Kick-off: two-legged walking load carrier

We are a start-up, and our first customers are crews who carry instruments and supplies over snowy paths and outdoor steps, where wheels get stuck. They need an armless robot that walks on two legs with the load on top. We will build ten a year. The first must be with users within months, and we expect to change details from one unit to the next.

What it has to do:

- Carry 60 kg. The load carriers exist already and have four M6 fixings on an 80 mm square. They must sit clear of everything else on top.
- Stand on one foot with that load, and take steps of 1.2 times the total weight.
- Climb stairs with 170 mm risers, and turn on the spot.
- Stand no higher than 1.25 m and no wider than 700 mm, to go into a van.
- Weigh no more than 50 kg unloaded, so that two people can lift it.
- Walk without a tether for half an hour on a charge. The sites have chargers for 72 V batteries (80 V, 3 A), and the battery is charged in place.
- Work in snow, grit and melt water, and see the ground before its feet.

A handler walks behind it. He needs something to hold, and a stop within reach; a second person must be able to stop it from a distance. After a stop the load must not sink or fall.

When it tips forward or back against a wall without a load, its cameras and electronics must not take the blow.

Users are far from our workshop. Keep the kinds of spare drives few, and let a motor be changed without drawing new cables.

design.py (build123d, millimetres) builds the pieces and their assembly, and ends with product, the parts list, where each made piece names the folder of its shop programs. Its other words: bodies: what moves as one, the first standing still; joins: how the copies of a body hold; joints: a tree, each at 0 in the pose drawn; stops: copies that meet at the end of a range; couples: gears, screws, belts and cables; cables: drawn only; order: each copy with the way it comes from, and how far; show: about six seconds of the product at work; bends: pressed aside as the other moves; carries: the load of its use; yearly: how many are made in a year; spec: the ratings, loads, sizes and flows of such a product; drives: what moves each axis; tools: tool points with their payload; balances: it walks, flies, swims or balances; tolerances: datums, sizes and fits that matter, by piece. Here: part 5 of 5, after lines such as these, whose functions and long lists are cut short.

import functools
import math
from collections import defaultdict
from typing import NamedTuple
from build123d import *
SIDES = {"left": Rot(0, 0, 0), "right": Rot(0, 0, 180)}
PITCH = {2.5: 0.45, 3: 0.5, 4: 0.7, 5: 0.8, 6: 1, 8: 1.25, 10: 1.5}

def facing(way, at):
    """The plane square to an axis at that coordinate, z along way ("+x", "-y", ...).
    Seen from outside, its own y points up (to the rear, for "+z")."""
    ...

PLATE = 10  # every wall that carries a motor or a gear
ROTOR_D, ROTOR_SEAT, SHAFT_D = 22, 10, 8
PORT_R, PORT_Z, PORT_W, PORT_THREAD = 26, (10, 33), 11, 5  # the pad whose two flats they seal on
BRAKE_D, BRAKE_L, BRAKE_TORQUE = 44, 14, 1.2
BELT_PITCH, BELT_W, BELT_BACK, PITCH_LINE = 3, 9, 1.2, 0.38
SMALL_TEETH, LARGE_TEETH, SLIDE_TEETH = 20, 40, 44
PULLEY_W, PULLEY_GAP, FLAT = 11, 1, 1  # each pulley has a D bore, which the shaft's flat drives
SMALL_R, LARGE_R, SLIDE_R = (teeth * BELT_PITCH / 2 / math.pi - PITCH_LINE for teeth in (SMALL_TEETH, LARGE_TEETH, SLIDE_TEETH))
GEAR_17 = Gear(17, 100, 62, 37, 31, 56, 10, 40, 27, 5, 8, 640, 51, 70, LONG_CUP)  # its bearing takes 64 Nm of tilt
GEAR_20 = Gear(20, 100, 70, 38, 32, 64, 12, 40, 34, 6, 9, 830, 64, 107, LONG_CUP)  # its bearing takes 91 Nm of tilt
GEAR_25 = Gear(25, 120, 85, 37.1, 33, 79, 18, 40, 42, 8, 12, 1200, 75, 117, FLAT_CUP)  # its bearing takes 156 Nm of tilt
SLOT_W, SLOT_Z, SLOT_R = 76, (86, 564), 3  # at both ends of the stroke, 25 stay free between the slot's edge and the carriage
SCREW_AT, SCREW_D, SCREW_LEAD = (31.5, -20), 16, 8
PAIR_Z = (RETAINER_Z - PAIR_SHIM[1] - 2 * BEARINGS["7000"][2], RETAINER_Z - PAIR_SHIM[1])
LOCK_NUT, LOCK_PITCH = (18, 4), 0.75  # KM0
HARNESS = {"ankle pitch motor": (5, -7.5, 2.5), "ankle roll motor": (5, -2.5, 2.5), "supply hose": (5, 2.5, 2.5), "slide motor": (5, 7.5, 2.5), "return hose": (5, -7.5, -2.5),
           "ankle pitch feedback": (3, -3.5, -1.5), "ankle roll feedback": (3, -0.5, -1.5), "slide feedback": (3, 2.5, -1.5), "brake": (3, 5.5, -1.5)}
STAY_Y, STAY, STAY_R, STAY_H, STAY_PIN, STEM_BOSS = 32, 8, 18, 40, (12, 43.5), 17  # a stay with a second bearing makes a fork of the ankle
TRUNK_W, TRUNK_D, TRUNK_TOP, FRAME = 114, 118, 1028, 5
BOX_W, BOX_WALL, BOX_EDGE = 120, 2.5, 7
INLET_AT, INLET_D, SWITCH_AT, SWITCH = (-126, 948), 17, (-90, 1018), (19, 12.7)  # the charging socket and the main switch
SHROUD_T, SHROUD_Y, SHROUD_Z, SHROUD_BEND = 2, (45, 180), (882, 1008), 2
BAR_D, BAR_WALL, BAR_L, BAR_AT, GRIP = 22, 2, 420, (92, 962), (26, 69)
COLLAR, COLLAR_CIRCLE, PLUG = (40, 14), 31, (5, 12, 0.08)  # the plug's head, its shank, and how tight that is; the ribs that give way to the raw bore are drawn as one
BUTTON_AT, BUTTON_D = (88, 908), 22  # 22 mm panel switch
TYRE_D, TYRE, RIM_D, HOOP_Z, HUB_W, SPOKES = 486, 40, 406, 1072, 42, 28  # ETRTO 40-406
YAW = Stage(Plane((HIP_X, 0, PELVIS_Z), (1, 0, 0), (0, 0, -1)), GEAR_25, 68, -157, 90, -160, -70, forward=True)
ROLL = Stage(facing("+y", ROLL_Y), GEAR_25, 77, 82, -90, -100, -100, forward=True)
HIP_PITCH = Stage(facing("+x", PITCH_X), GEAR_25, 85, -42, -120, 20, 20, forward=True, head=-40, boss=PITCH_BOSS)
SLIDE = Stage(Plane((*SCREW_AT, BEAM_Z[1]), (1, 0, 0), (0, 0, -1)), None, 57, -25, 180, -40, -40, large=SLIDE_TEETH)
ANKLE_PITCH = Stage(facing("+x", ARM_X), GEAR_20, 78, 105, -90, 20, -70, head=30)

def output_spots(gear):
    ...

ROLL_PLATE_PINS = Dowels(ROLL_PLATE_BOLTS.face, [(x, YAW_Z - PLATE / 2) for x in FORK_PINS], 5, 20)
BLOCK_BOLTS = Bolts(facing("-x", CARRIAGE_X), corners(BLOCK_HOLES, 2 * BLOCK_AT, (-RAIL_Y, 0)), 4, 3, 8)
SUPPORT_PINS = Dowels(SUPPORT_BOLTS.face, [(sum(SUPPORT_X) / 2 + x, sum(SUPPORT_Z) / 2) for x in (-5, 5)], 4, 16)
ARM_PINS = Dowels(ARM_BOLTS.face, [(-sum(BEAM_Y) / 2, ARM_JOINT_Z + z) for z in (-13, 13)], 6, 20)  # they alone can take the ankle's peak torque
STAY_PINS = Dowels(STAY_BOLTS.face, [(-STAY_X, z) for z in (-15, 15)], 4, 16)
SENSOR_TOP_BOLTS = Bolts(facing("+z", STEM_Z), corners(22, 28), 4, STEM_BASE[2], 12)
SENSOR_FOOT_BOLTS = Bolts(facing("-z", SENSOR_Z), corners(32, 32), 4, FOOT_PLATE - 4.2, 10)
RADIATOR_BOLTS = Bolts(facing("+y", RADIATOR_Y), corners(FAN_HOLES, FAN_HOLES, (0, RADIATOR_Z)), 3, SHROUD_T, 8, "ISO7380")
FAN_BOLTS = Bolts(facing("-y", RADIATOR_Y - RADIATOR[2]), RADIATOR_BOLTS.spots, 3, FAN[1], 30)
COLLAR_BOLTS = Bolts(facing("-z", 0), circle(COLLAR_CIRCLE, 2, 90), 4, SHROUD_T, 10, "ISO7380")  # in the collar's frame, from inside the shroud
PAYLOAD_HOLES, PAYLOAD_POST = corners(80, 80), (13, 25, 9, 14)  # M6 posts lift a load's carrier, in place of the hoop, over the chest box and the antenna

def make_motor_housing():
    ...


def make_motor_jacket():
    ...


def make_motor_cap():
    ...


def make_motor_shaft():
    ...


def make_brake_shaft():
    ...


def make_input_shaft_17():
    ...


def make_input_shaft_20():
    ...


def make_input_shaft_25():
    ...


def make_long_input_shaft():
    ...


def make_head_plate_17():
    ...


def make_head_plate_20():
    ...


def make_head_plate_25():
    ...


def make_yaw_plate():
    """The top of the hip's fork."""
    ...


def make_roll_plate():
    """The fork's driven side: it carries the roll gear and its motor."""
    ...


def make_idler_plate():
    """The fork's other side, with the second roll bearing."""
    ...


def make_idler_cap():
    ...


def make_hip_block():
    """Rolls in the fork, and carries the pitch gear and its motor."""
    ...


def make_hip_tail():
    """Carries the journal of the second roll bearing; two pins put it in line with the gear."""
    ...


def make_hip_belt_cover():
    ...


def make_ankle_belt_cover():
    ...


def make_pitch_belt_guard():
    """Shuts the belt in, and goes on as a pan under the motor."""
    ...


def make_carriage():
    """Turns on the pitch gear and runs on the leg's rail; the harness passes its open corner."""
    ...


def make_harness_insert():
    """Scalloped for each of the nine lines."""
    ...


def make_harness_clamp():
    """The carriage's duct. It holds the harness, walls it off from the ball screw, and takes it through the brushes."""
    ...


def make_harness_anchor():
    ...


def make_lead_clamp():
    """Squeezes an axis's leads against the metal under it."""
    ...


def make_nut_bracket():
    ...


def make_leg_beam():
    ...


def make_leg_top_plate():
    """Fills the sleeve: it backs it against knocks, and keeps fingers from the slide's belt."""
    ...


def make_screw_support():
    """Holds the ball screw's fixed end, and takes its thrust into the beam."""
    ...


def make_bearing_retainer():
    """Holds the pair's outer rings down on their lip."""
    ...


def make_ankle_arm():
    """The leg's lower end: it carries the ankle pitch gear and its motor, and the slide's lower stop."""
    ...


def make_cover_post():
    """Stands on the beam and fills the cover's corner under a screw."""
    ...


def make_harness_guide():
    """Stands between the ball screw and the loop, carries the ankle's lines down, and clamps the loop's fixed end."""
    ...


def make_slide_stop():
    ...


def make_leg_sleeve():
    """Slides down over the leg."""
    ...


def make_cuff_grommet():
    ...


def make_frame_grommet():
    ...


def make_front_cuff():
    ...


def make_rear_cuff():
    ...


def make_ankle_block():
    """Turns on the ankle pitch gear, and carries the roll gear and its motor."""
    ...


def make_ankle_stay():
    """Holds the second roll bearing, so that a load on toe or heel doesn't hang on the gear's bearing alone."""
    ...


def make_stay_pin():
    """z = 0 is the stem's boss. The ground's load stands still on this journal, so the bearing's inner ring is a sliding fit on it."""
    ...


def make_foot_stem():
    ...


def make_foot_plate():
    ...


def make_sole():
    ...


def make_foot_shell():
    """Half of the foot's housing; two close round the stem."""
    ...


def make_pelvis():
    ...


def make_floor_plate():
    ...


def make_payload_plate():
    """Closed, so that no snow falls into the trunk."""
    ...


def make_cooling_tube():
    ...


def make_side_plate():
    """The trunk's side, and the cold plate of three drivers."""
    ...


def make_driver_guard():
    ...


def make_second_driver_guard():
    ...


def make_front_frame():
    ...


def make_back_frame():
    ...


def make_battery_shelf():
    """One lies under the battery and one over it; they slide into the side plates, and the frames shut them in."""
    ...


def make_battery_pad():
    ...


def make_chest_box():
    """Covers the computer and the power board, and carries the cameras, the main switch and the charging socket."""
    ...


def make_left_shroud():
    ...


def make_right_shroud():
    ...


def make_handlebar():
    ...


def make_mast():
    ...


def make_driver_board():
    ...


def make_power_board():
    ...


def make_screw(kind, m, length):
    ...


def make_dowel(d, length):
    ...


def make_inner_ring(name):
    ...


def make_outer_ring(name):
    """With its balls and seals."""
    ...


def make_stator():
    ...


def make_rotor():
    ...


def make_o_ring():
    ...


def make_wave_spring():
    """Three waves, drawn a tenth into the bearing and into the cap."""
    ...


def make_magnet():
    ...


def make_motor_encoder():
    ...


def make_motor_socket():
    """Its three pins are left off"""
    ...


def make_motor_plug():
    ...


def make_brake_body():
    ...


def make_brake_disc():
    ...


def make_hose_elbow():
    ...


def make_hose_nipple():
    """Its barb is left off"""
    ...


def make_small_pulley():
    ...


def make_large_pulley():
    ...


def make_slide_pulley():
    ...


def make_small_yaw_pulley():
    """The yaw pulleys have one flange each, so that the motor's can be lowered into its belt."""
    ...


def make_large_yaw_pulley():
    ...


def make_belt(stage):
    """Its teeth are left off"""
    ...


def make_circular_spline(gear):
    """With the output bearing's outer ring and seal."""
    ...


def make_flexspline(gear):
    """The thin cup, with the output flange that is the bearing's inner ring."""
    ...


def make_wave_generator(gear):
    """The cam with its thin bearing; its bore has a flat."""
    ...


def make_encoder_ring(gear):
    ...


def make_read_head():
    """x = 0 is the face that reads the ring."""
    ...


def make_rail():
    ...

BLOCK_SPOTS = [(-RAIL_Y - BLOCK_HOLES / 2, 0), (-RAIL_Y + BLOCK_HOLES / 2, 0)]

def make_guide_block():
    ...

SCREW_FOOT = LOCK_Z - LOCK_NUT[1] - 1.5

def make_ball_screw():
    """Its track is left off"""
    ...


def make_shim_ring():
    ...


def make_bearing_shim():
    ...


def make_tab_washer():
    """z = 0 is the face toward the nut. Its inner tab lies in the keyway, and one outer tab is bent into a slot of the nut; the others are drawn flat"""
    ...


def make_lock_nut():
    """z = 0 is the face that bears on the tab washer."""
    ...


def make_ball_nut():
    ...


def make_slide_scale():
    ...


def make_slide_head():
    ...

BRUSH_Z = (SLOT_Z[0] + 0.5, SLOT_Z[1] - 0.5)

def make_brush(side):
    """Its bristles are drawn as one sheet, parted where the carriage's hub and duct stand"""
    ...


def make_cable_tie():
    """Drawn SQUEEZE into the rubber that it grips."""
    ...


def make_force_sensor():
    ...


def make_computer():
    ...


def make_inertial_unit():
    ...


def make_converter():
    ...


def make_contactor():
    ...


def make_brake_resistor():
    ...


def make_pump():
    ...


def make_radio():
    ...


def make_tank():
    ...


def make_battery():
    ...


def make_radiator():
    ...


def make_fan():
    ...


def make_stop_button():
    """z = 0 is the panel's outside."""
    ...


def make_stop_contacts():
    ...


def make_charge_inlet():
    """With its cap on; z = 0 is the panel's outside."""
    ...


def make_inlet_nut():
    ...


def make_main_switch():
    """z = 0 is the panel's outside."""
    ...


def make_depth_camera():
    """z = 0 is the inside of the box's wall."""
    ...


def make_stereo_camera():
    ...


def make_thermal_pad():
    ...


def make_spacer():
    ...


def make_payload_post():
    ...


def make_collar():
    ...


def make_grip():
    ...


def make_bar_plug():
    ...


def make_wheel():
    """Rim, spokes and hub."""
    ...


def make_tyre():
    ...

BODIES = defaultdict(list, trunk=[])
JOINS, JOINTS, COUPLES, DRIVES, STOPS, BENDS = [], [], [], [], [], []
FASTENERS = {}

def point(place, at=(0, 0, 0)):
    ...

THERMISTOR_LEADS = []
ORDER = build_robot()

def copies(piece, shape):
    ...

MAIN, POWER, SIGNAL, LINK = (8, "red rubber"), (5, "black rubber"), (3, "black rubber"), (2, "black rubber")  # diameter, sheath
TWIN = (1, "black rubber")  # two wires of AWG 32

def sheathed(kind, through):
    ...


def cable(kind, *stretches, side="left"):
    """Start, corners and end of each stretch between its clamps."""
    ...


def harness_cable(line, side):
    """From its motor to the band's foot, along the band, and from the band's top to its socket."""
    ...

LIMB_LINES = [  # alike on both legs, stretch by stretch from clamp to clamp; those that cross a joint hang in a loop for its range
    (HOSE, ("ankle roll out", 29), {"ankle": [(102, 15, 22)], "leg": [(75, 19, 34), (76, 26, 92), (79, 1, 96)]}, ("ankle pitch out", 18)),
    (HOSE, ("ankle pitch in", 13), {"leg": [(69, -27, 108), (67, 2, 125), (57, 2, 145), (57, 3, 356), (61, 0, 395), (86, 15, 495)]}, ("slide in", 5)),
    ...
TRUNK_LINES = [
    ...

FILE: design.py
    (SIGNAL, ("computer stereo", 3), {"trunk": [(14, -141, 917), (13, -153, 945)]}, ("stereo camera", 13)),
    (POWER, ("charge socket", 29), {"trunk": [(-48, -140, 926), (-41, -153, 958)]}, ("charge inlet", 10)),
    (SIGNAL, ("switch input", 21), {"trunk": [(-56, -99, 998), (-42, -111, 1050)]}, ("main switch", 8)),
]
CABLES = [*(harness_cable(line, side) for side in SIDES for line in HARNESS), *(cable(*line, side=side) for side in SIDES for line in LIMB_LINES), *(cable(*line) for line in TRUNK_LINES),
          *(sheathed(TWIN, lead) for lead in THERMISTOR_LEADS)]


if __name__ == "__main__":
    assembly = Compound(children=[
        *copies("Pelvis", make_pelvis()),  # Pelvis
        *copies("Outer ring 6900", make_outer_ring("6900")),  # Outer ring 6900
        *copies("Inner ring 6900", make_inner_ring("6900")),  # Inner ring 6900
        *copies("Input shaft 25", make_input_shaft_25()),  # Input shaft 25
        *copies("Circular spline 25", make_circular_spline(GEAR_25)),  # Circular spline 25
        *copies("Flexspline 25", make_flexspline(GEAR_25)),  # Flexspline 25
        *copies("Wave generator 25", make_wave_generator(GEAR_25)),  # Wave generator 25
        *copies("Outer ring 688", make_outer_ring("688")),  # Outer ring 688
        *copies("Inner ring 688", make_inner_ring("688")),  # Inner ring 688
        *copies("Encoder ring 25", make_encoder_ring(GEAR_25)),  # Encoder ring 25
        *copies("Head plate 25", make_head_plate_25()),  # Head plate 25
        *copies("Read head", make_read_head()),  # Read head
        *copies("Large yaw pulley", make_large_yaw_pulley()),  # Large yaw pulley
        *copies("Belt 204", make_belt(YAW)),  # Belt 204
        *copies("Floor plate", make_floor_plate()),  # Floor plate
        *copies("Motor housing", make_motor_housing()),  # Motor housing
        *copies("Stator", make_stator()),  # Stator
        *copies("Jacket seal", make_o_ring()),  # Jacket seal
        *copies("Motor jacket", make_motor_jacket()),  # Motor jacket
        *copies("Hose elbow", make_hose_elbow()),  # Hose elbow
        *copies("Motor shaft", make_motor_shaft()),  # Motor shaft
        *copies("Rotor", make_rotor()),  # Rotor
        *copies("Encoder magnet", make_magnet()),  # Encoder magnet
        *copies("Wave spring", make_wave_spring()),  # Wave spring
        *copies("Motor cap", make_motor_cap()),  # Motor cap
        *copies("Motor socket", make_motor_socket()),  # Motor socket
        *copies("Motor plug", make_motor_plug()),  # Motor plug
        *copies("Motor encoder", make_motor_encoder()),  # Motor encoder
        *copies("Small yaw pulley", make_small_yaw_pulley()),  # Small yaw pulley
        *copies("Inertial unit", make_inertial_unit()),  # Inertial unit
        *copies("Side plate", make_side_plate()),  # Side plate
        *copies("Cooling tube", make_cooling_tube()),  # Cooling tube
        *copies("Hose nipple", make_hose_nipple()),  # Hose nipple
        *copies("Thermal pad", make_thermal_pad()),  # Thermal pad
        *copies("Driver board", make_driver_board()),  # Driver board
        *copies("Driver guard", make_driver_guard()),  # Driver guard
        *copies("Second driver guard", make_second_driver_guard()),  # Second driver guard
        *copies("Harness anchor", make_harness_anchor()),  # Harness anchor
        *copies("Harness insert", make_harness_insert()),  # Harness insert
        *copies("Cable tie", make_cable_tie()),  # Cable tie
        *copies("Lead clamp", make_lead_clamp()),  # Lead clamp
        *copies("Radio", make_radio()),  # Radio
        *copies("Tank", make_tank()),  # Tank
        *copies("Payload plate", make_payload_plate()),  # Payload plate
        *copies("Yaw plate", make_yaw_plate()),  # Yaw plate
        *copies("Roll plate", make_roll_plate()),  # Roll plate
        *copies("Small pulley", make_small_pulley()),  # Small pulley
        *copies("Large pulley", make_large_pulley()),  # Large pulley
        *copies("Belt 231", make_belt(ROLL)),  # Belt 231
        *copies("Hip belt cover", make_hip_belt_cover()),  # Hip belt cover
        *copies("Hip block", make_hip_block()),  # Hip block
        *copies("Long input shaft", make_long_input_shaft()),  # Long input shaft
        *copies("Belt 255", make_belt(HIP_PITCH)),  # Belt 255
        *copies("Pitch belt guard", make_pitch_belt_guard()),  # Pitch belt guard
        *copies("Hip tail", make_hip_tail()),  # Hip tail
        *copies("Carriage", make_carriage()),  # Carriage
        *copies("Guide block", make_guide_block()),  # Guide block
        *copies("Harness clamp", make_harness_clamp()),  # Harness clamp
        *copies("Slide head", make_slide_head()),  # Slide head
        *copies("Leg beam", make_leg_beam()),  # Leg beam
        *copies("Rail", make_rail()),  # Rail
        *copies("Slide scale", make_slide_scale()),  # Slide scale
        *copies("Ankle arm", make_ankle_arm()),  # Ankle arm
        *copies("Input shaft 20", make_input_shaft_20()),  # Input shaft 20
        *copies("Circular spline 20", make_circular_spline(GEAR_20)),  # Circular spline 20
        *copies("Flexspline 20", make_flexspline(GEAR_20)),  # Flexspline 20
        *copies("Wave generator 20", make_wave_generator(GEAR_20)),  # Wave generator 20
        *copies("Encoder ring 20", make_encoder_ring(GEAR_20)),  # Encoder ring 20
        *copies("Head plate 20", make_head_plate_20()),  # Head plate 20
        *copies("Slide stop", make_slide_stop()),  # Slide stop
        *copies("Screw support", make_screw_support()),  # Screw support
        *copies("Outer ring 7000", make_outer_ring("7000")),  # Outer ring 7000
        *copies("Inner ring 7000", make_inner_ring("7000")),  # Inner ring 7000
        *copies("Bearing shim", make_bearing_shim()),  # Bearing shim
        *copies("Bearing retainer", make_bearing_retainer()),  # Bearing retainer
        *copies("Ball screw", make_ball_screw()),  # Ball screw
        *copies("Ball nut", make_ball_nut()),  # Ball nut
        *copies("Nut bracket", make_nut_bracket()),  # Nut bracket
        *copies("Shim ring", make_shim_ring()),  # Shim ring
        *copies("Tab washer", make_tab_washer()),  # Tab washer
        *copies("Lock nut", make_lock_nut()),  # Lock nut
        *copies("Belt 234", make_belt(ANKLE_PITCH)),  # Belt 234
        *copies("Ankle block", make_ankle_block()),  # Ankle block
        *copies("Input shaft 17", make_input_shaft_17()),  # Input shaft 17
        *copies("Circular spline 17", make_circular_spline(GEAR_17)),  # Circular spline 17
        *copies("Flexspline 17", make_flexspline(GEAR_17)),  # Flexspline 17
        *copies("Wave generator 17", make_wave_generator(GEAR_17)),  # Wave generator 17
        *copies("Encoder ring 17", make_encoder_ring(GEAR_17)),  # Encoder ring 17
        *copies("Head plate 17", make_head_plate_17()),  # Head plate 17
        *copies("Ankle belt cover", make_ankle_belt_cover()),  # Ankle belt cover
        *copies("Foot plate", make_foot_plate()),  # Foot plate
        *copies("Force sensor", make_force_sensor()),  # Force sensor
        *copies("Foot stem", make_foot_stem()),  # Foot stem
        *copies("Stay pin", make_stay_pin()),  # Stay pin
        *copies("Foot shell", make_foot_shell()),  # Foot shell
        *copies("Sole", make_sole()),  # Sole
        *copies("Ankle stay", make_ankle_stay()),  # Ankle stay
        *copies("Leg top plate", make_leg_top_plate()),  # Leg top plate
        *copies("Brake shaft", make_brake_shaft()),  # Brake shaft
        *copies("Brake body", make_brake_body()),  # Brake body
        *copies("Brake disc", make_brake_disc()),  # Brake disc
        *copies("Outer ring 6000", make_outer_ring("6000")),  # Outer ring 6000
        *copies("Inner ring 6000", make_inner_ring("6000")),  # Inner ring 6000
        *copies("Slide pulley", make_slide_pulley()),  # Slide pulley
        *copies("Belt 171", make_belt(SLIDE)),  # Belt 171
        *copies("Harness guide", make_harness_guide()),  # Harness guide
        *copies("Cover post", make_cover_post()),  # Cover post
        *copies("Rear cuff", make_rear_cuff()),  # Rear cuff
        *copies("Cuff grommet", make_cuff_grommet()),  # Cuff grommet
        *copies("Front cuff", make_front_cuff()),  # Front cuff
        *copies("Leg sleeve", make_leg_sleeve()),  # Leg sleeve
        *copies("Front brush", make_brush(-1)),  # Front brush
        *copies("Rear brush", make_brush(1)),  # Rear brush
        *copies("Idler plate", make_idler_plate()),  # Idler plate
        *copies("Outer ring 6001", make_outer_ring("6001")),  # Outer ring 6001
        *copies("Inner ring 6001", make_inner_ring("6001")),  # Inner ring 6001
        *copies("Idler cap", make_idler_cap()),  # Idler cap
        *copies("Front frame", make_front_frame()),  # Front frame
        *copies("Frame grommet", make_frame_grommet()),  # Frame grommet
        *copies("Battery shelf", make_battery_shelf()),  # Battery shelf
        *copies("Battery", make_battery()),  # Battery
        *copies("Battery pad", make_battery_pad()),  # Battery pad
        *copies("Back frame", make_back_frame()),  # Back frame
        *copies("Pump", make_pump()),  # Pump
        *copies("Converter", make_converter()),  # Converter
        *copies("Contactor", make_contactor()),  # Contactor
        *copies("Brake resistor", make_brake_resistor()),  # Brake resistor
        *copies("Radiator", make_radiator()),  # Radiator
        *copies("Left shroud", make_left_shroud()),  # Left shroud
        *copies("Collar", make_collar()),  # Collar
        *copies("Right shroud", make_right_shroud()),  # Right shroud
        *copies("Fan", make_fan()),  # Fan
        *copies("Stop button", make_stop_button()),  # Stop button
        *copies("Stop contacts", make_stop_contacts()),  # Stop contacts
        *copies("Handlebar", make_handlebar()),  # Handlebar
        *copies("Grip", make_grip()),  # Grip
        *copies("Bar plug", make_bar_plug()),  # Bar plug
        *copies("Spacer", make_spacer()),  # Spacer
        *copies("Power board", make_power_board()),  # Power board
        *copies("Computer", make_computer()),  # Computer
        *copies("Chest box", make_chest_box()),  # Chest box
        *copies("Depth camera", make_depth_camera()),  # Depth camera
        *copies("Stereo camera", make_stereo_camera()),  # Stereo camera
        *copies("Charge inlet", make_charge_inlet()),  # Charge inlet
        *copies("Inlet nut", make_inlet_nut()),  # Inlet nut
        *copies("Main switch", make_main_switch()),  # Main switch
        *copies("Payload post", make_payload_post()),  # Payload post
        *copies("Mast", make_mast()),  # Mast
        *copies("Wheel", make_wheel()),  # Wheel
        *copies("Tyre", make_tyre()),  # Tyre
        *copies("Button screw M10x75", make_screw("ISO7380", 10, 75)),  # Button screw M10x75
        *copies("Button screw M2.5x20", make_screw("ISO7380", 2.5, 20)),  # Button screw M2.5x20
        *copies("Button screw M2.5x6", make_screw("ISO7380", 2.5, 6)),  # Button screw M2.5x6
        *copies("Button screw M3x10", make_screw("ISO7380", 3, 10)),  # Button screw M3x10
        *copies("Button screw M3x20", make_screw("ISO7380", 3, 20)),  # Button screw M3x20
        *copies("Button screw M3x8", make_screw("ISO7380", 3, 8)),  # Button screw M3x8
        *copies("Button screw M4x10", make_screw("ISO7380", 4, 10)),  # Button screw M4x10
        *copies("Button screw M4x12", make_screw("ISO7380", 4, 12)),  # Button screw M4x12
        *copies("Button screw M4x20", make_screw("ISO7380", 4, 20)),  # Button screw M4x20
        *copies("Button screw M4x8", make_screw("ISO7380", 4, 8)),  # Button screw M4x8
        *copies("Button screw M5x20", make_screw("ISO7380", 5, 20)),  # Button screw M5x20
        *copies("Button screw M5x8", make_screw("ISO7380", 5, 8)),  # Button screw M5x8
        *copies("Button screw M6x12", make_screw("ISO7380", 6, 12)),  # Button screw M6x12
        *copies("Button screw M8x16", make_screw("ISO7380", 8, 16)),  # Button screw M8x16
        *copies("Button screw M8x18", make_screw("ISO7380", 8, 18)),  # Button screw M8x18
        *copies("Button screw M8x20", make_screw("ISO7380", 8, 20)),  # Button screw M8x20
        *copies("Cap screw M3x10", make_screw("ISO4762", 3, 10)),  # Cap screw M3x10
        *copies("Cap screw M3x12", make_screw("ISO4762", 3, 12)),  # Cap screw M3x12
        *copies("Cap screw M3x16", make_screw("ISO4762", 3, 16)),  # Cap screw M3x16
        *copies("Cap screw M3x30", make_screw("ISO4762", 3, 30)),  # Cap screw M3x30
        *copies("Cap screw M3x40", make_screw("ISO4762", 3, 40)),  # Cap screw M3x40
        *copies("Cap screw M3x8", make_screw("ISO4762", 3, 8)),  # Cap screw M3x8
        *copies("Cap screw M4x10", make_screw("ISO4762", 4, 10)),  # Cap screw M4x10
        *copies("Cap screw M4x12", make_screw("ISO4762", 4, 12)),  # Cap screw M4x12
        *copies("Cap screw M4x16", make_screw("ISO4762", 4, 16)),  # Cap screw M4x16
        *copies("Cap screw M4x8", make_screw("ISO4762", 4, 8)),  # Cap screw M4x8
        *copies("Cap screw M5x12", make_screw("ISO4762", 5, 12)),  # Cap screw M5x12
        *copies("Cap screw M5x16", make_screw("ISO4762", 5, 16)),  # Cap screw M5x16
        *copies("Cap screw M5x20", make_screw("ISO4762", 5, 20)),  # Cap screw M5x20
        *copies("Cap screw M5x25", make_screw("ISO4762", 5, 25)),  # Cap screw M5x25
        *copies("Dowel 12x20", make_dowel(12, 20)),  # Dowel 12x20
        *copies("Dowel 4x16", make_dowel(4, 16)),  # Dowel 4x16
        *copies("Dowel 5x20", make_dowel(5, 20)),  # Dowel 5x20
        *copies("Dowel 6x20", make_dowel(6, 20)),  # Dowel 6x20
        *copies("Set screw M3x4", make_screw("ISO4026", 3, 4)),  # Set screw M3x4
        *copies("Set screw M4x8", make_screw("ISO4026", 4, 8)),  # Set screw M4x8
        *copies("Set screw M6x10", make_screw("ISO4026", 6, 10)),  # Set screw M6x10
        *copies("Tapping screw 2.9x13", make_screw("TAPPING", 2.9, 13)),  # Tapping screw 2.9x13
        *copies("Tapping screw 2.9x9.5", make_screw("TAPPING", 2.9, 9.5)),  # Tapping screw 2.9x9.5
    ])


def made(folder, material, finish):
    return {"folder": folder, "material": material, "finish": finish}


def bought(name, finish, grams, material="mild steel S235", **more):
    return {"bought": name, "finish": finish, "material": material, "grams": grams, **more}


def thread(start, end, d, male=False, pitch=None):
    return {"male": male, "d": d, "pitch": pitch or PITCH[d], "from": [round(v, 3) for v in start], "to": [round(v, 3) for v in end]}


def threads(face, spots, m, depth):
    return [thread(face.from_local_coords((*spot, 0)), face.from_local_coords((*spot, -depth)), m) for spot in spots]


def gear_pieces(gear):
    name = f"strain wave reducer, size {gear.size}, {gear.ratio}:1, {gear.series}, {gear.rated} Nm mean, {gear.peak} Nm peak, with crossed roller output bearing and seal"
    return {
        f"Circular spline {gear.size}": bought(name, "blackened steel", round(0.57 * gear.grams)),
        f"Flexspline {gear.size}": bought(name, "steel", round(0.33 * gear.grams), threads=threads(Plane.XY.offset(gear.length), output_spots(gear), gear.out_m, gear.out_thread)),
        f"Wave generator {gear.size}": bought(name, "steel", round(0.1 * gear.grams)),
        f"Encoder ring {gear.size}": bought(f"magnetic encoder ring, bore {gear.race}", "dark brown plastic", 6),
    }


HARD, SOFT, PLATED = "aluminium 7075-T6", "aluminium 6061-T6", "aluminium 5052-H32"
DARK, BLACK, BRIGHT, CREAM = "#55575c anodised aluminium", "black anodised aluminium", "anodised aluminium", "#e4e4d0 paint"
CONNECTOR = "keyed three-pole motor connector MR30, 500 V, 15 A, 30 A peak: socket, and plug with potted hood"
MOTOR = "frameless brushless motor 38 x 31, 72 V, 200 W in air, 600 W liquid-cooled, 0.06 Nm/A, 10 A cooled, 30 A peak, with thermistor"
BRAKE = f"permanent-magnet brake, on without power, 24 V 6 W, {BRAKE_TORQUE} Nm, with socket"
RAIL_GUIDE = "profile rail guide EGH15SA, rail 436 with two sealed blocks"
BALL_SCREW = f"ball screw {SCREW_D} x {SCREW_LEAD} with flanged nut and wipers, ends machined"
WHEEL = "20 inch spoked wheel with 40-406 tyre"
BUTTON = "emergency stop button 22 mm, two break contacts, 24 V 3 A"
THRUST_BEARING = "angular contact ball bearing 7000, 10 x 26 x 8, sealed, universally matched for a preloaded pair"
INLET = "keyed charging socket, 100 V 10 A, with cap and nut"

PIECES = {
    "Motor housing": made("motor_housing", SOFT, BRIGHT),
    "Motor jacket": made("motor_jacket", SOFT, DARK),
    "Motor cap": made("motor_cap", SOFT, BLACK),
    **{name: made(name.lower().replace(" ", "_"), "stainless steel 303", "stainless steel") for name in
       ("Motor shaft", "Brake shaft", "Input shaft 17", "Input shaft 20", "Input shaft 25", "Long input shaft", "Stay pin")},
    **{name: made(name.lower().replace(" ", "_"), material, finish) for names, material, finish in (
        (("Yaw plate", "Roll plate", "Hip block", "Hip tail", "Foot stem", "Ankle block", "Ankle stay"), HARD, DARK),
        (("Idler plate", "Foot plate", "Mast"), HARD, BRIGHT),
        (("Carriage", "Nut bracket", "Leg beam", "Leg top plate", "Screw support", "Ankle arm"), HARD, BLACK),
        (("Pelvis", "Floor plate", "Payload plate", "Side plate", "Front frame", "Back frame", "Battery shelf", "Cover post"), SOFT, BRIGHT),
        (("Handlebar",), SOFT, "#5d7a4a anodised aluminium"),
        (("Left shroud", "Right shroud"), PLATED, "black paint"),
        (("Cooling tube",), "copper", "copper"),
        (("Leg sleeve", "Front cuff", "Rear cuff", "Hip belt cover", "Ankle belt cover"), "PA12", CREAM),
        (("Foot shell",), "PA12", "white paint"),
        (("Idler cap", "Pitch belt guard"), "PA12", "grey plastic"),
        (("Chest box", "Harness clamp", "Harness guide", "Harness anchor"), "PA12", "black plastic"),
        (("Lead clamp",), "PA12", "white plastic"),
        (("Driver guard", "Second driver guard"), "PC", "clear"),
        (("Bearing retainer", "Head plate 17", "Head plate 20", "Head plate 25"), "stainless steel 304", "stainless steel"),
        (("Sole",), "rubber NR", "#c4604c rubber"),
        (("Slide stop", "Cuff grommet", "Frame grommet", "Harness insert"), "rubber NBR", "black rubber"),
        (("Battery pad",), "foam", "black foam"),
        (("Driver board", "Power board"), "FR4", "green"),
    ) for name in names},
    "Stator": bought(MOTOR, "copper", 125),
    "Rotor": bought(MOTOR, "steel", 58),
    "Motor socket": bought(CONNECTOR, "black plastic", 1, "PA6"),
    "Motor plug": bought(CONNECTOR, "black plastic", 2, "PA6"),
    "Jacket seal": {"bought": "ORING 40x1"},
    "Wave spring": bought("wave spring washer for a 16 mm bearing, 0.2 thick, 2 high when free, 20 N", "steel", 0.1, "spring steel", flexible=True),
    "Encoder magnet": {"bought": "MAGNET 6x2.5"},
    "Motor encoder": bought("magnetic encoder module 14 bit, RS485, 5 V 20 mA, with latching sockets", "black plastic", 4, "PBT-GF30"),
    "Brake body": bought(BRAKE, "blackened steel", 115),
    "Brake disc": bought(BRAKE, "steel", 8),
    "Hose elbow": bought("barbed swivel elbow M5 for 5 x 3 hose, with face seal", "nickel", 3, "brass C360", threads=[thread((0, 0, 0), (0, 0, -PORT_THREAD), 5, True)]),
    "Hose nipple": bought("solder nipple 4 mm for 5 x 3 hose", "brass", 0.7, "brass C360"),
    **{name: bought(f"timing pulley 3GT {teeth} teeth, {flanges}, D bore {bore}", "aluminium", grams, SOFT, threads=threads(facing("+x", r), [(0, 0)], m, r - bore / 2 + FLAT))
       for name, teeth, flanges, bore, r, m, grams in (
           ("Small pulley", SMALL_TEETH, "two flanges", SHAFT_D, SMALL_R, 3, 7), ("Small yaw pulley", SMALL_TEETH, "one flange", SHAFT_D, SMALL_R, 3, 7),
           ("Large pulley", LARGE_TEETH, "no flange", 10, LARGE_R, 4, 28), ("Large yaw pulley", LARGE_TEETH, "one flange", 10, LARGE_R, 4, 28),
           ("Slide pulley", SLIDE_TEETH, "no flange", 10, SLIDE_R, 4, 35))},
    **{f"Belt {stage.belt * BELT_PITCH}": bought(f"timing belt {stage.belt * BELT_PITCH}-3GT-9", "black rubber", 5, "rubber CR") for stage in (SLIDE, YAW, ROLL, HIP_PITCH, ANKLE_PITCH)},
    **{f"{ring} ring {name}": {"bought": f"BEARING {name}"} for name in ("688", "6900", "6000", "6001") for ring in ("Inner", "Outer")},
    "Inner ring 7000": bought(THRUST_BEARING, "steel", 6),
    "Outer ring 7000": bought(THRUST_BEARING, "steel", 13),
    **gear_pieces(GEAR_17), **gear_pieces(GEAR_20), **gear_pieces(GEAR_25),
    "Read head": bought("magnetic encoder read head 24 x 14 x 4.5 with slotted ears, RS485, 5 V 30 mA", "black plastic", 2, "PBT-GF30"),
    "Rail": bought(RAIL_GUIDE, "blackened steel", 545),
    "Guide block": bought(RAIL_GUIDE, "blackened steel", 90, threads=threads(BLOCK_BOLTS.face, BLOCK_SPOTS, 4, 6.5)),
    "Ball screw": bought(BALL_SCREW, "steel", 640, threads=[thread((0, 0, PAIR_Z[0]), (0, 0, SCREW_FOOT), 10, True, LOCK_PITCH)]),
    "Lock nut": bought("bearing lock nut KM0, M10 x 0.75", "steel", 4, threads=[thread((0, 0, 0), (0, 0, -LOCK_NUT[1]), 10, False, LOCK_PITCH)]),
    "Tab washer": bought("tab washer MB0 DIN 5406", "steel", 1.3),
    "Shim ring": bought("shim ring DIN 988 10 x 16 x 1.5", "steel", 1.4),
    "Bearing shim": bought("shim ring DIN 988 20 x 26 x 0.2, thickness chosen at assembly", "steel", 0.3),
    "Ball nut": bought(BALL_SCREW, "steel", 190),
    "Slide scale": bought("magnetic scale tape 6 x 324, self-adhesive", "dark brown plastic", 12, "rubber NBR"),
    "Slide head": bought("linear encoder read head, RS485, 5 V 30 mA", "black plastic", 5, "PBT-GF30"),
    **{piece: bought(f"miniature strip brush, back 2 x 3, nylon bristles 0.1 x {SLOT_W / 2:g}, cut to {BRUSH_Z[1] - BRUSH_Z[0]:g}", "black plastic", 17, "PA6", flexible=True)
       for piece in ("Front brush", "Rear brush")},
    "Cable tie": bought("cable tie 4.8 x 160, weatherproof", "black plastic", 1, "PA6", flexible=True),
    "Force sensor": bought("six-axis force sensor 56 x 20, 2 kN 100 Nm, RS485, 5 V 100 mA", "aluminium", 160, HARD,
                           threads=[t for b in (SENSOR_TOP_BOLTS, SENSOR_FOOT_BOLTS) for t in threads(b.face, b.spots, 4, 8)]),
    "Battery": bought("lithium battery 20S3P 72 V 7.5 Ah, charged to 80 V, 60 A, with protection, thermistor and an input for the main switch", "black plastic", 3300, "ABS"),
    "Computer": bought("embedded computer 24 V 25 W with RS422 and USB ports", "black anodised aluminium", 260, SOFT),
    "Inertial unit": bought("inertial measurement unit, 5 V 0.1 W", "aluminium", 10, SOFT),
    "Converter": bought("DC converter 72 V to 24 V, 120 W", "aluminium", 95, SOFT),
    "Contactor": bought("DC contactor 100 V 80 A, coil 24 V 3 W", "black plastic", 130, "PBT-GF30"),
    "Brake resistor": bought("aluminium-housed braking resistor 12 ohm 50 W, 600 W for a second", "#c9a23c anodised aluminium", 35, SOFT),
    "Charge inlet": bought(INLET, "black plastic", 14, "PA6", threads=[thread((0, 0, 0), (0, 0, -10), INLET_D, True, 1)]),
    "Inlet nut": bought(INLET, "black plastic", 2, "PA6", threads=[thread((0, 0, -BOX_WALL), (0, 0, -BOX_WALL - 4), INLET_D, False, 1)]),
    "Main switch": bought("sealed snap-in rocker switch 19 x 13, for the battery's switch input", "black plastic", 5, "PA6"),
    "Pump": bought("coolant pump 24 V 20 W, two outlets", "black plastic", 210, "PPS-GF40"),
    "Radio": bought("radio stop set: receiver 24 V 1 W, two break contacts that open when the signal is lost, with its paired hand transmitter", "black plastic", 25, "ABS"),
    "Tank": bought("coolant expansion tank 22 x 46", "white plastic", 25, "HDPE"),
    "Radiator": bought("radiator 92 mm, 40 thick, two inlets", "black paint", 380, SOFT, threads=[t for b in (RADIATOR_BOLTS, FAN_BOLTS) for t in threads(b.face, b.spots, 3, 8)]),
    "Fan": bought("fan 92 x 25, 24 V 10 W", "black plastic", 110, "PBT-GF30"),
    "Stop button": bought(BUTTON, "red plastic", 25, "PA6", threads=[thread((0, 0, 0), (0, 0, -12), BUTTON_D, True, 1)]),
    "Stop contacts": bought(BUTTON, "black plastic", 20, "PA6", threads=[thread((0, 0, -SHROUD_T), (0, 0, -14), BUTTON_D, False, 1)]),
    "Depth camera": bought("time-of-flight depth camera, 5 V 3 W", "grey plastic", 45, "ABS"),
    "Stereo camera": bought("stereo camera, 5 V 1 W", "aluminium", 18, SOFT),
    "Thermal pad": bought("thermal gap pad 62 x 16 x 1", "grey rubber", 3, "silicone"),
    "Spacer": bought("spacer sleeve 3.2 x 6 x 6", "aluminium", 0.3, SOFT),
    "Payload post": bought("hexagon stand-off M6 x 25, male and female", "stainless steel", 26, "stainless steel 303",
                           threads=[thread((0, 0, 0), (0, 0, -PAYLOAD_POST[2]), 6, True), *threads(Plane.XY.offset(PAYLOAD_POST[1]), [(0, 0)], 6, PAYLOAD_POST[3])]),
    "Collar": bought("mountable shaft collar, bore 22, two tapped holes in its face", "black anodised aluminium", 32, SOFT,
                     threads=[*threads(facing("+x", COLLAR[0] / 2), [(0, COLLAR[1] / 2)], 6, (COLLAR[0] - BAR_D) / 2), *threads(COLLAR_BOLTS.face, COLLAR_BOLTS.spots, 4, COLLAR[1])]),
    "Grip": bought("handlebar grip, bore 22", "#d9885c rubber", 14, "rubber EPDM"),
    "Bar plug": bought("ribbed handlebar end plug, for a bore of 18", "white plastic", 4, "HDPE"),
    "Wheel": bought(WHEEL, "black anodised aluminium", 680, SOFT),
    "Tyre": bought(WHEEL, "#dcd0a0 rubber", 480, "rubber NR"),
    **{piece: {"bought": name, **({"finish": "zinc steel" if name.endswith("10.9") else "stainless steel"} if name.startswith("ISO7380") else {})} for piece, name in FASTENERS.items()},
}


PIN_ZONE = 0.02  # a dowel hole's tolerance of position


def pin_places(pins, depth):
    return [{"at": point(pins.face.location, (*spot, depth)), "d": pins.d, "size": "H7", "position": PIN_ZONE} for spot in pins.spots]


# These pairs of pins carry a drive's load, so both holes stay round. A pair is reamed in one set-up, on the mill or through the bushes of one jig.
TOLERANCES = {
    "Yaw plate": {"features": pin_places(ROLL_PLATE_PINS, -PLATE / 2)},
    "Roll plate": {"features": pin_places(ROLL_PLATE_PINS, PLATE / 2)},
    "Leg beam": {"features": [*pin_places(ARM_PINS, -PLATE / 2), *pin_places(SUPPORT_PINS, -PLATE / 2)]},
    "Ankle arm": {"features": pin_places(ARM_PINS, PLATE / 2)},
    "Screw support": {"features": pin_places(SUPPORT_PINS, PLATE / 2)},
    "Ankle block": {"features": pin_places(STAY_PINS, -PLATE / 2)},
    "Ankle stay": {"features": pin_places(STAY_PINS, STAY / 2)},
}


def stride(side, lift, swing=0, out=0, turn=0):
    """One leg's pose: foot lifted (mm), swung forward, swung out and turned (degrees), its sole kept level."""
    forward = -swing if side == "left" else swing
    return {f"{side} slide": -lift, f"{side} pitch": forward, f"{side} ankle pitch": -forward, f"{side} roll": -out, f"{side} ankle roll": out, f"{side} yaw": turn}


product = {
    "name": "Sliding-leg biped robot",
    "yearly": 10,
    "pieces": PIECES,
    "bodies": dict(BODIES),
    "joins": JOINS,
    "tolerances": TOLERANCES,
    "joints": sorted(JOINTS, key=lambda joint: "slide" not in joint["name"]),  # the slides first
    "stops": STOPS,
    "bends": BENDS,
    "couples": COUPLES,
    "drives": DRIVES,

    # 72 V (80 V full), 60 A from the battery, which the main switch wakes; it is charged in place, 80 V 3 A, through the inlet, a diode and a 5 A fuse.
    # On the power board: a 40 A fuse, the contactor and its switched precharge through a PTC, then a 10 A time-lag fuse and one cable for each of the six drivers.
    # A chopper puts what the battery doesn't take back into the braking resistor, from 86 V.
    # Each driver gives two motors 10 A, 30 A at peak, and makes 12 V for its gates, 5 V 2 A for its encoders and the foot's sensor, and 3.3 V.
    # Driver 1: hip roll and yaw. Driver 2: slide and hip pitch. Driver 3: ankle pitch and roll.
    # Each axis has a "drive" cable for its motor and a "feedback" cable for its thermistor and an RS485 line. That line runs on from the motor's encoder
    # to the output's read head; the ankle roll's also reaches the foot's sensor, and the hip pitch's the slide's read head.
    # The thermistor's twin lead leaves the cap beside the motor's socket and plugs into the encoder, which passes it on to the feedback cable.
    # The leg's three drive cables, three feedback cables, brake cable and two hoses run in the harness, whose loop rolls with the slide.
    # Drive and feedback cables have a plug at the motor and at the driver, so that a motor is changed without its cable.
    # 24 V, 5 A from the converter, ahead of the contactor: computer 1 A, pump 0.8 A, fan 0.4 A, radio 0.04 A.
    # Stop button and radio in series feed, through a latch, the precharge, the contactor's coil (0.13 A) and the two slide brakes (0.25 A each).
    # The computer reads the latch, arms and disarms it, and switches each of these four by a 3.3 V line; it cannot hold them on once the loop is open.
    # 5 V from the computer: two depth cameras, stereo camera, inertial unit. An RS422 ring runs from it through the six drivers and back.
    # Coolant (inhibited glycol, 0.3 l/min a side): tank, pump, side plate's tube, ankle roll, ankle pitch, slide, hip pitch, roll, yaw, radiator, tank.
    "cables": CABLES,
    "order": ORDER,
    "balances": True,
    "tools": [{"on": "Payload plate-1", "at": [0, 0, TRUNK_TOP + PAYLOAD_POST[1]], "payload_kg": 60}],
    "carries": [{"on": [f"Payload post-{k + 1}" for k in range(len(PAYLOAD_HOLES))], "newtons": 590}],
    "spec": {"grams": 40000, "volts": 72, "size": [None, TYRE_D, 1100]},
    "show": [
        {"move": {**stride("left", 90, 4, 4), **stride("right", 0)}, "seconds": 0.5},
        {"move": {**stride("left", 12, 16), **stride("right", 4, -12)}, "seconds": 0.6},
        {"move": {**stride("left", 0), **stride("right", 90, 4, 4)}, "seconds": 0.6},
        {"move": {**stride("left", 4, -12), **stride("right", 12, 16)}, "seconds": 0.6},
        {"move": {**stride("left", 190, 26, 4), **stride("right", 0)}, "seconds": 0.8},  # up a stair
        {"move": {**stride("left", 0), **stride("right", 0)}, "seconds": 0.7},
        {"move": stride("right", 110, 0, 16, 20), "seconds": 0.6},  # a step aside, turning
        {"move": stride("right", 0), "seconds": 0.5},
        {"move": stride("left", 110, 0, 16, 20), "seconds": 0.6},
        {"move": stride("left", 0), "seconds": 0.5},
    ],
}
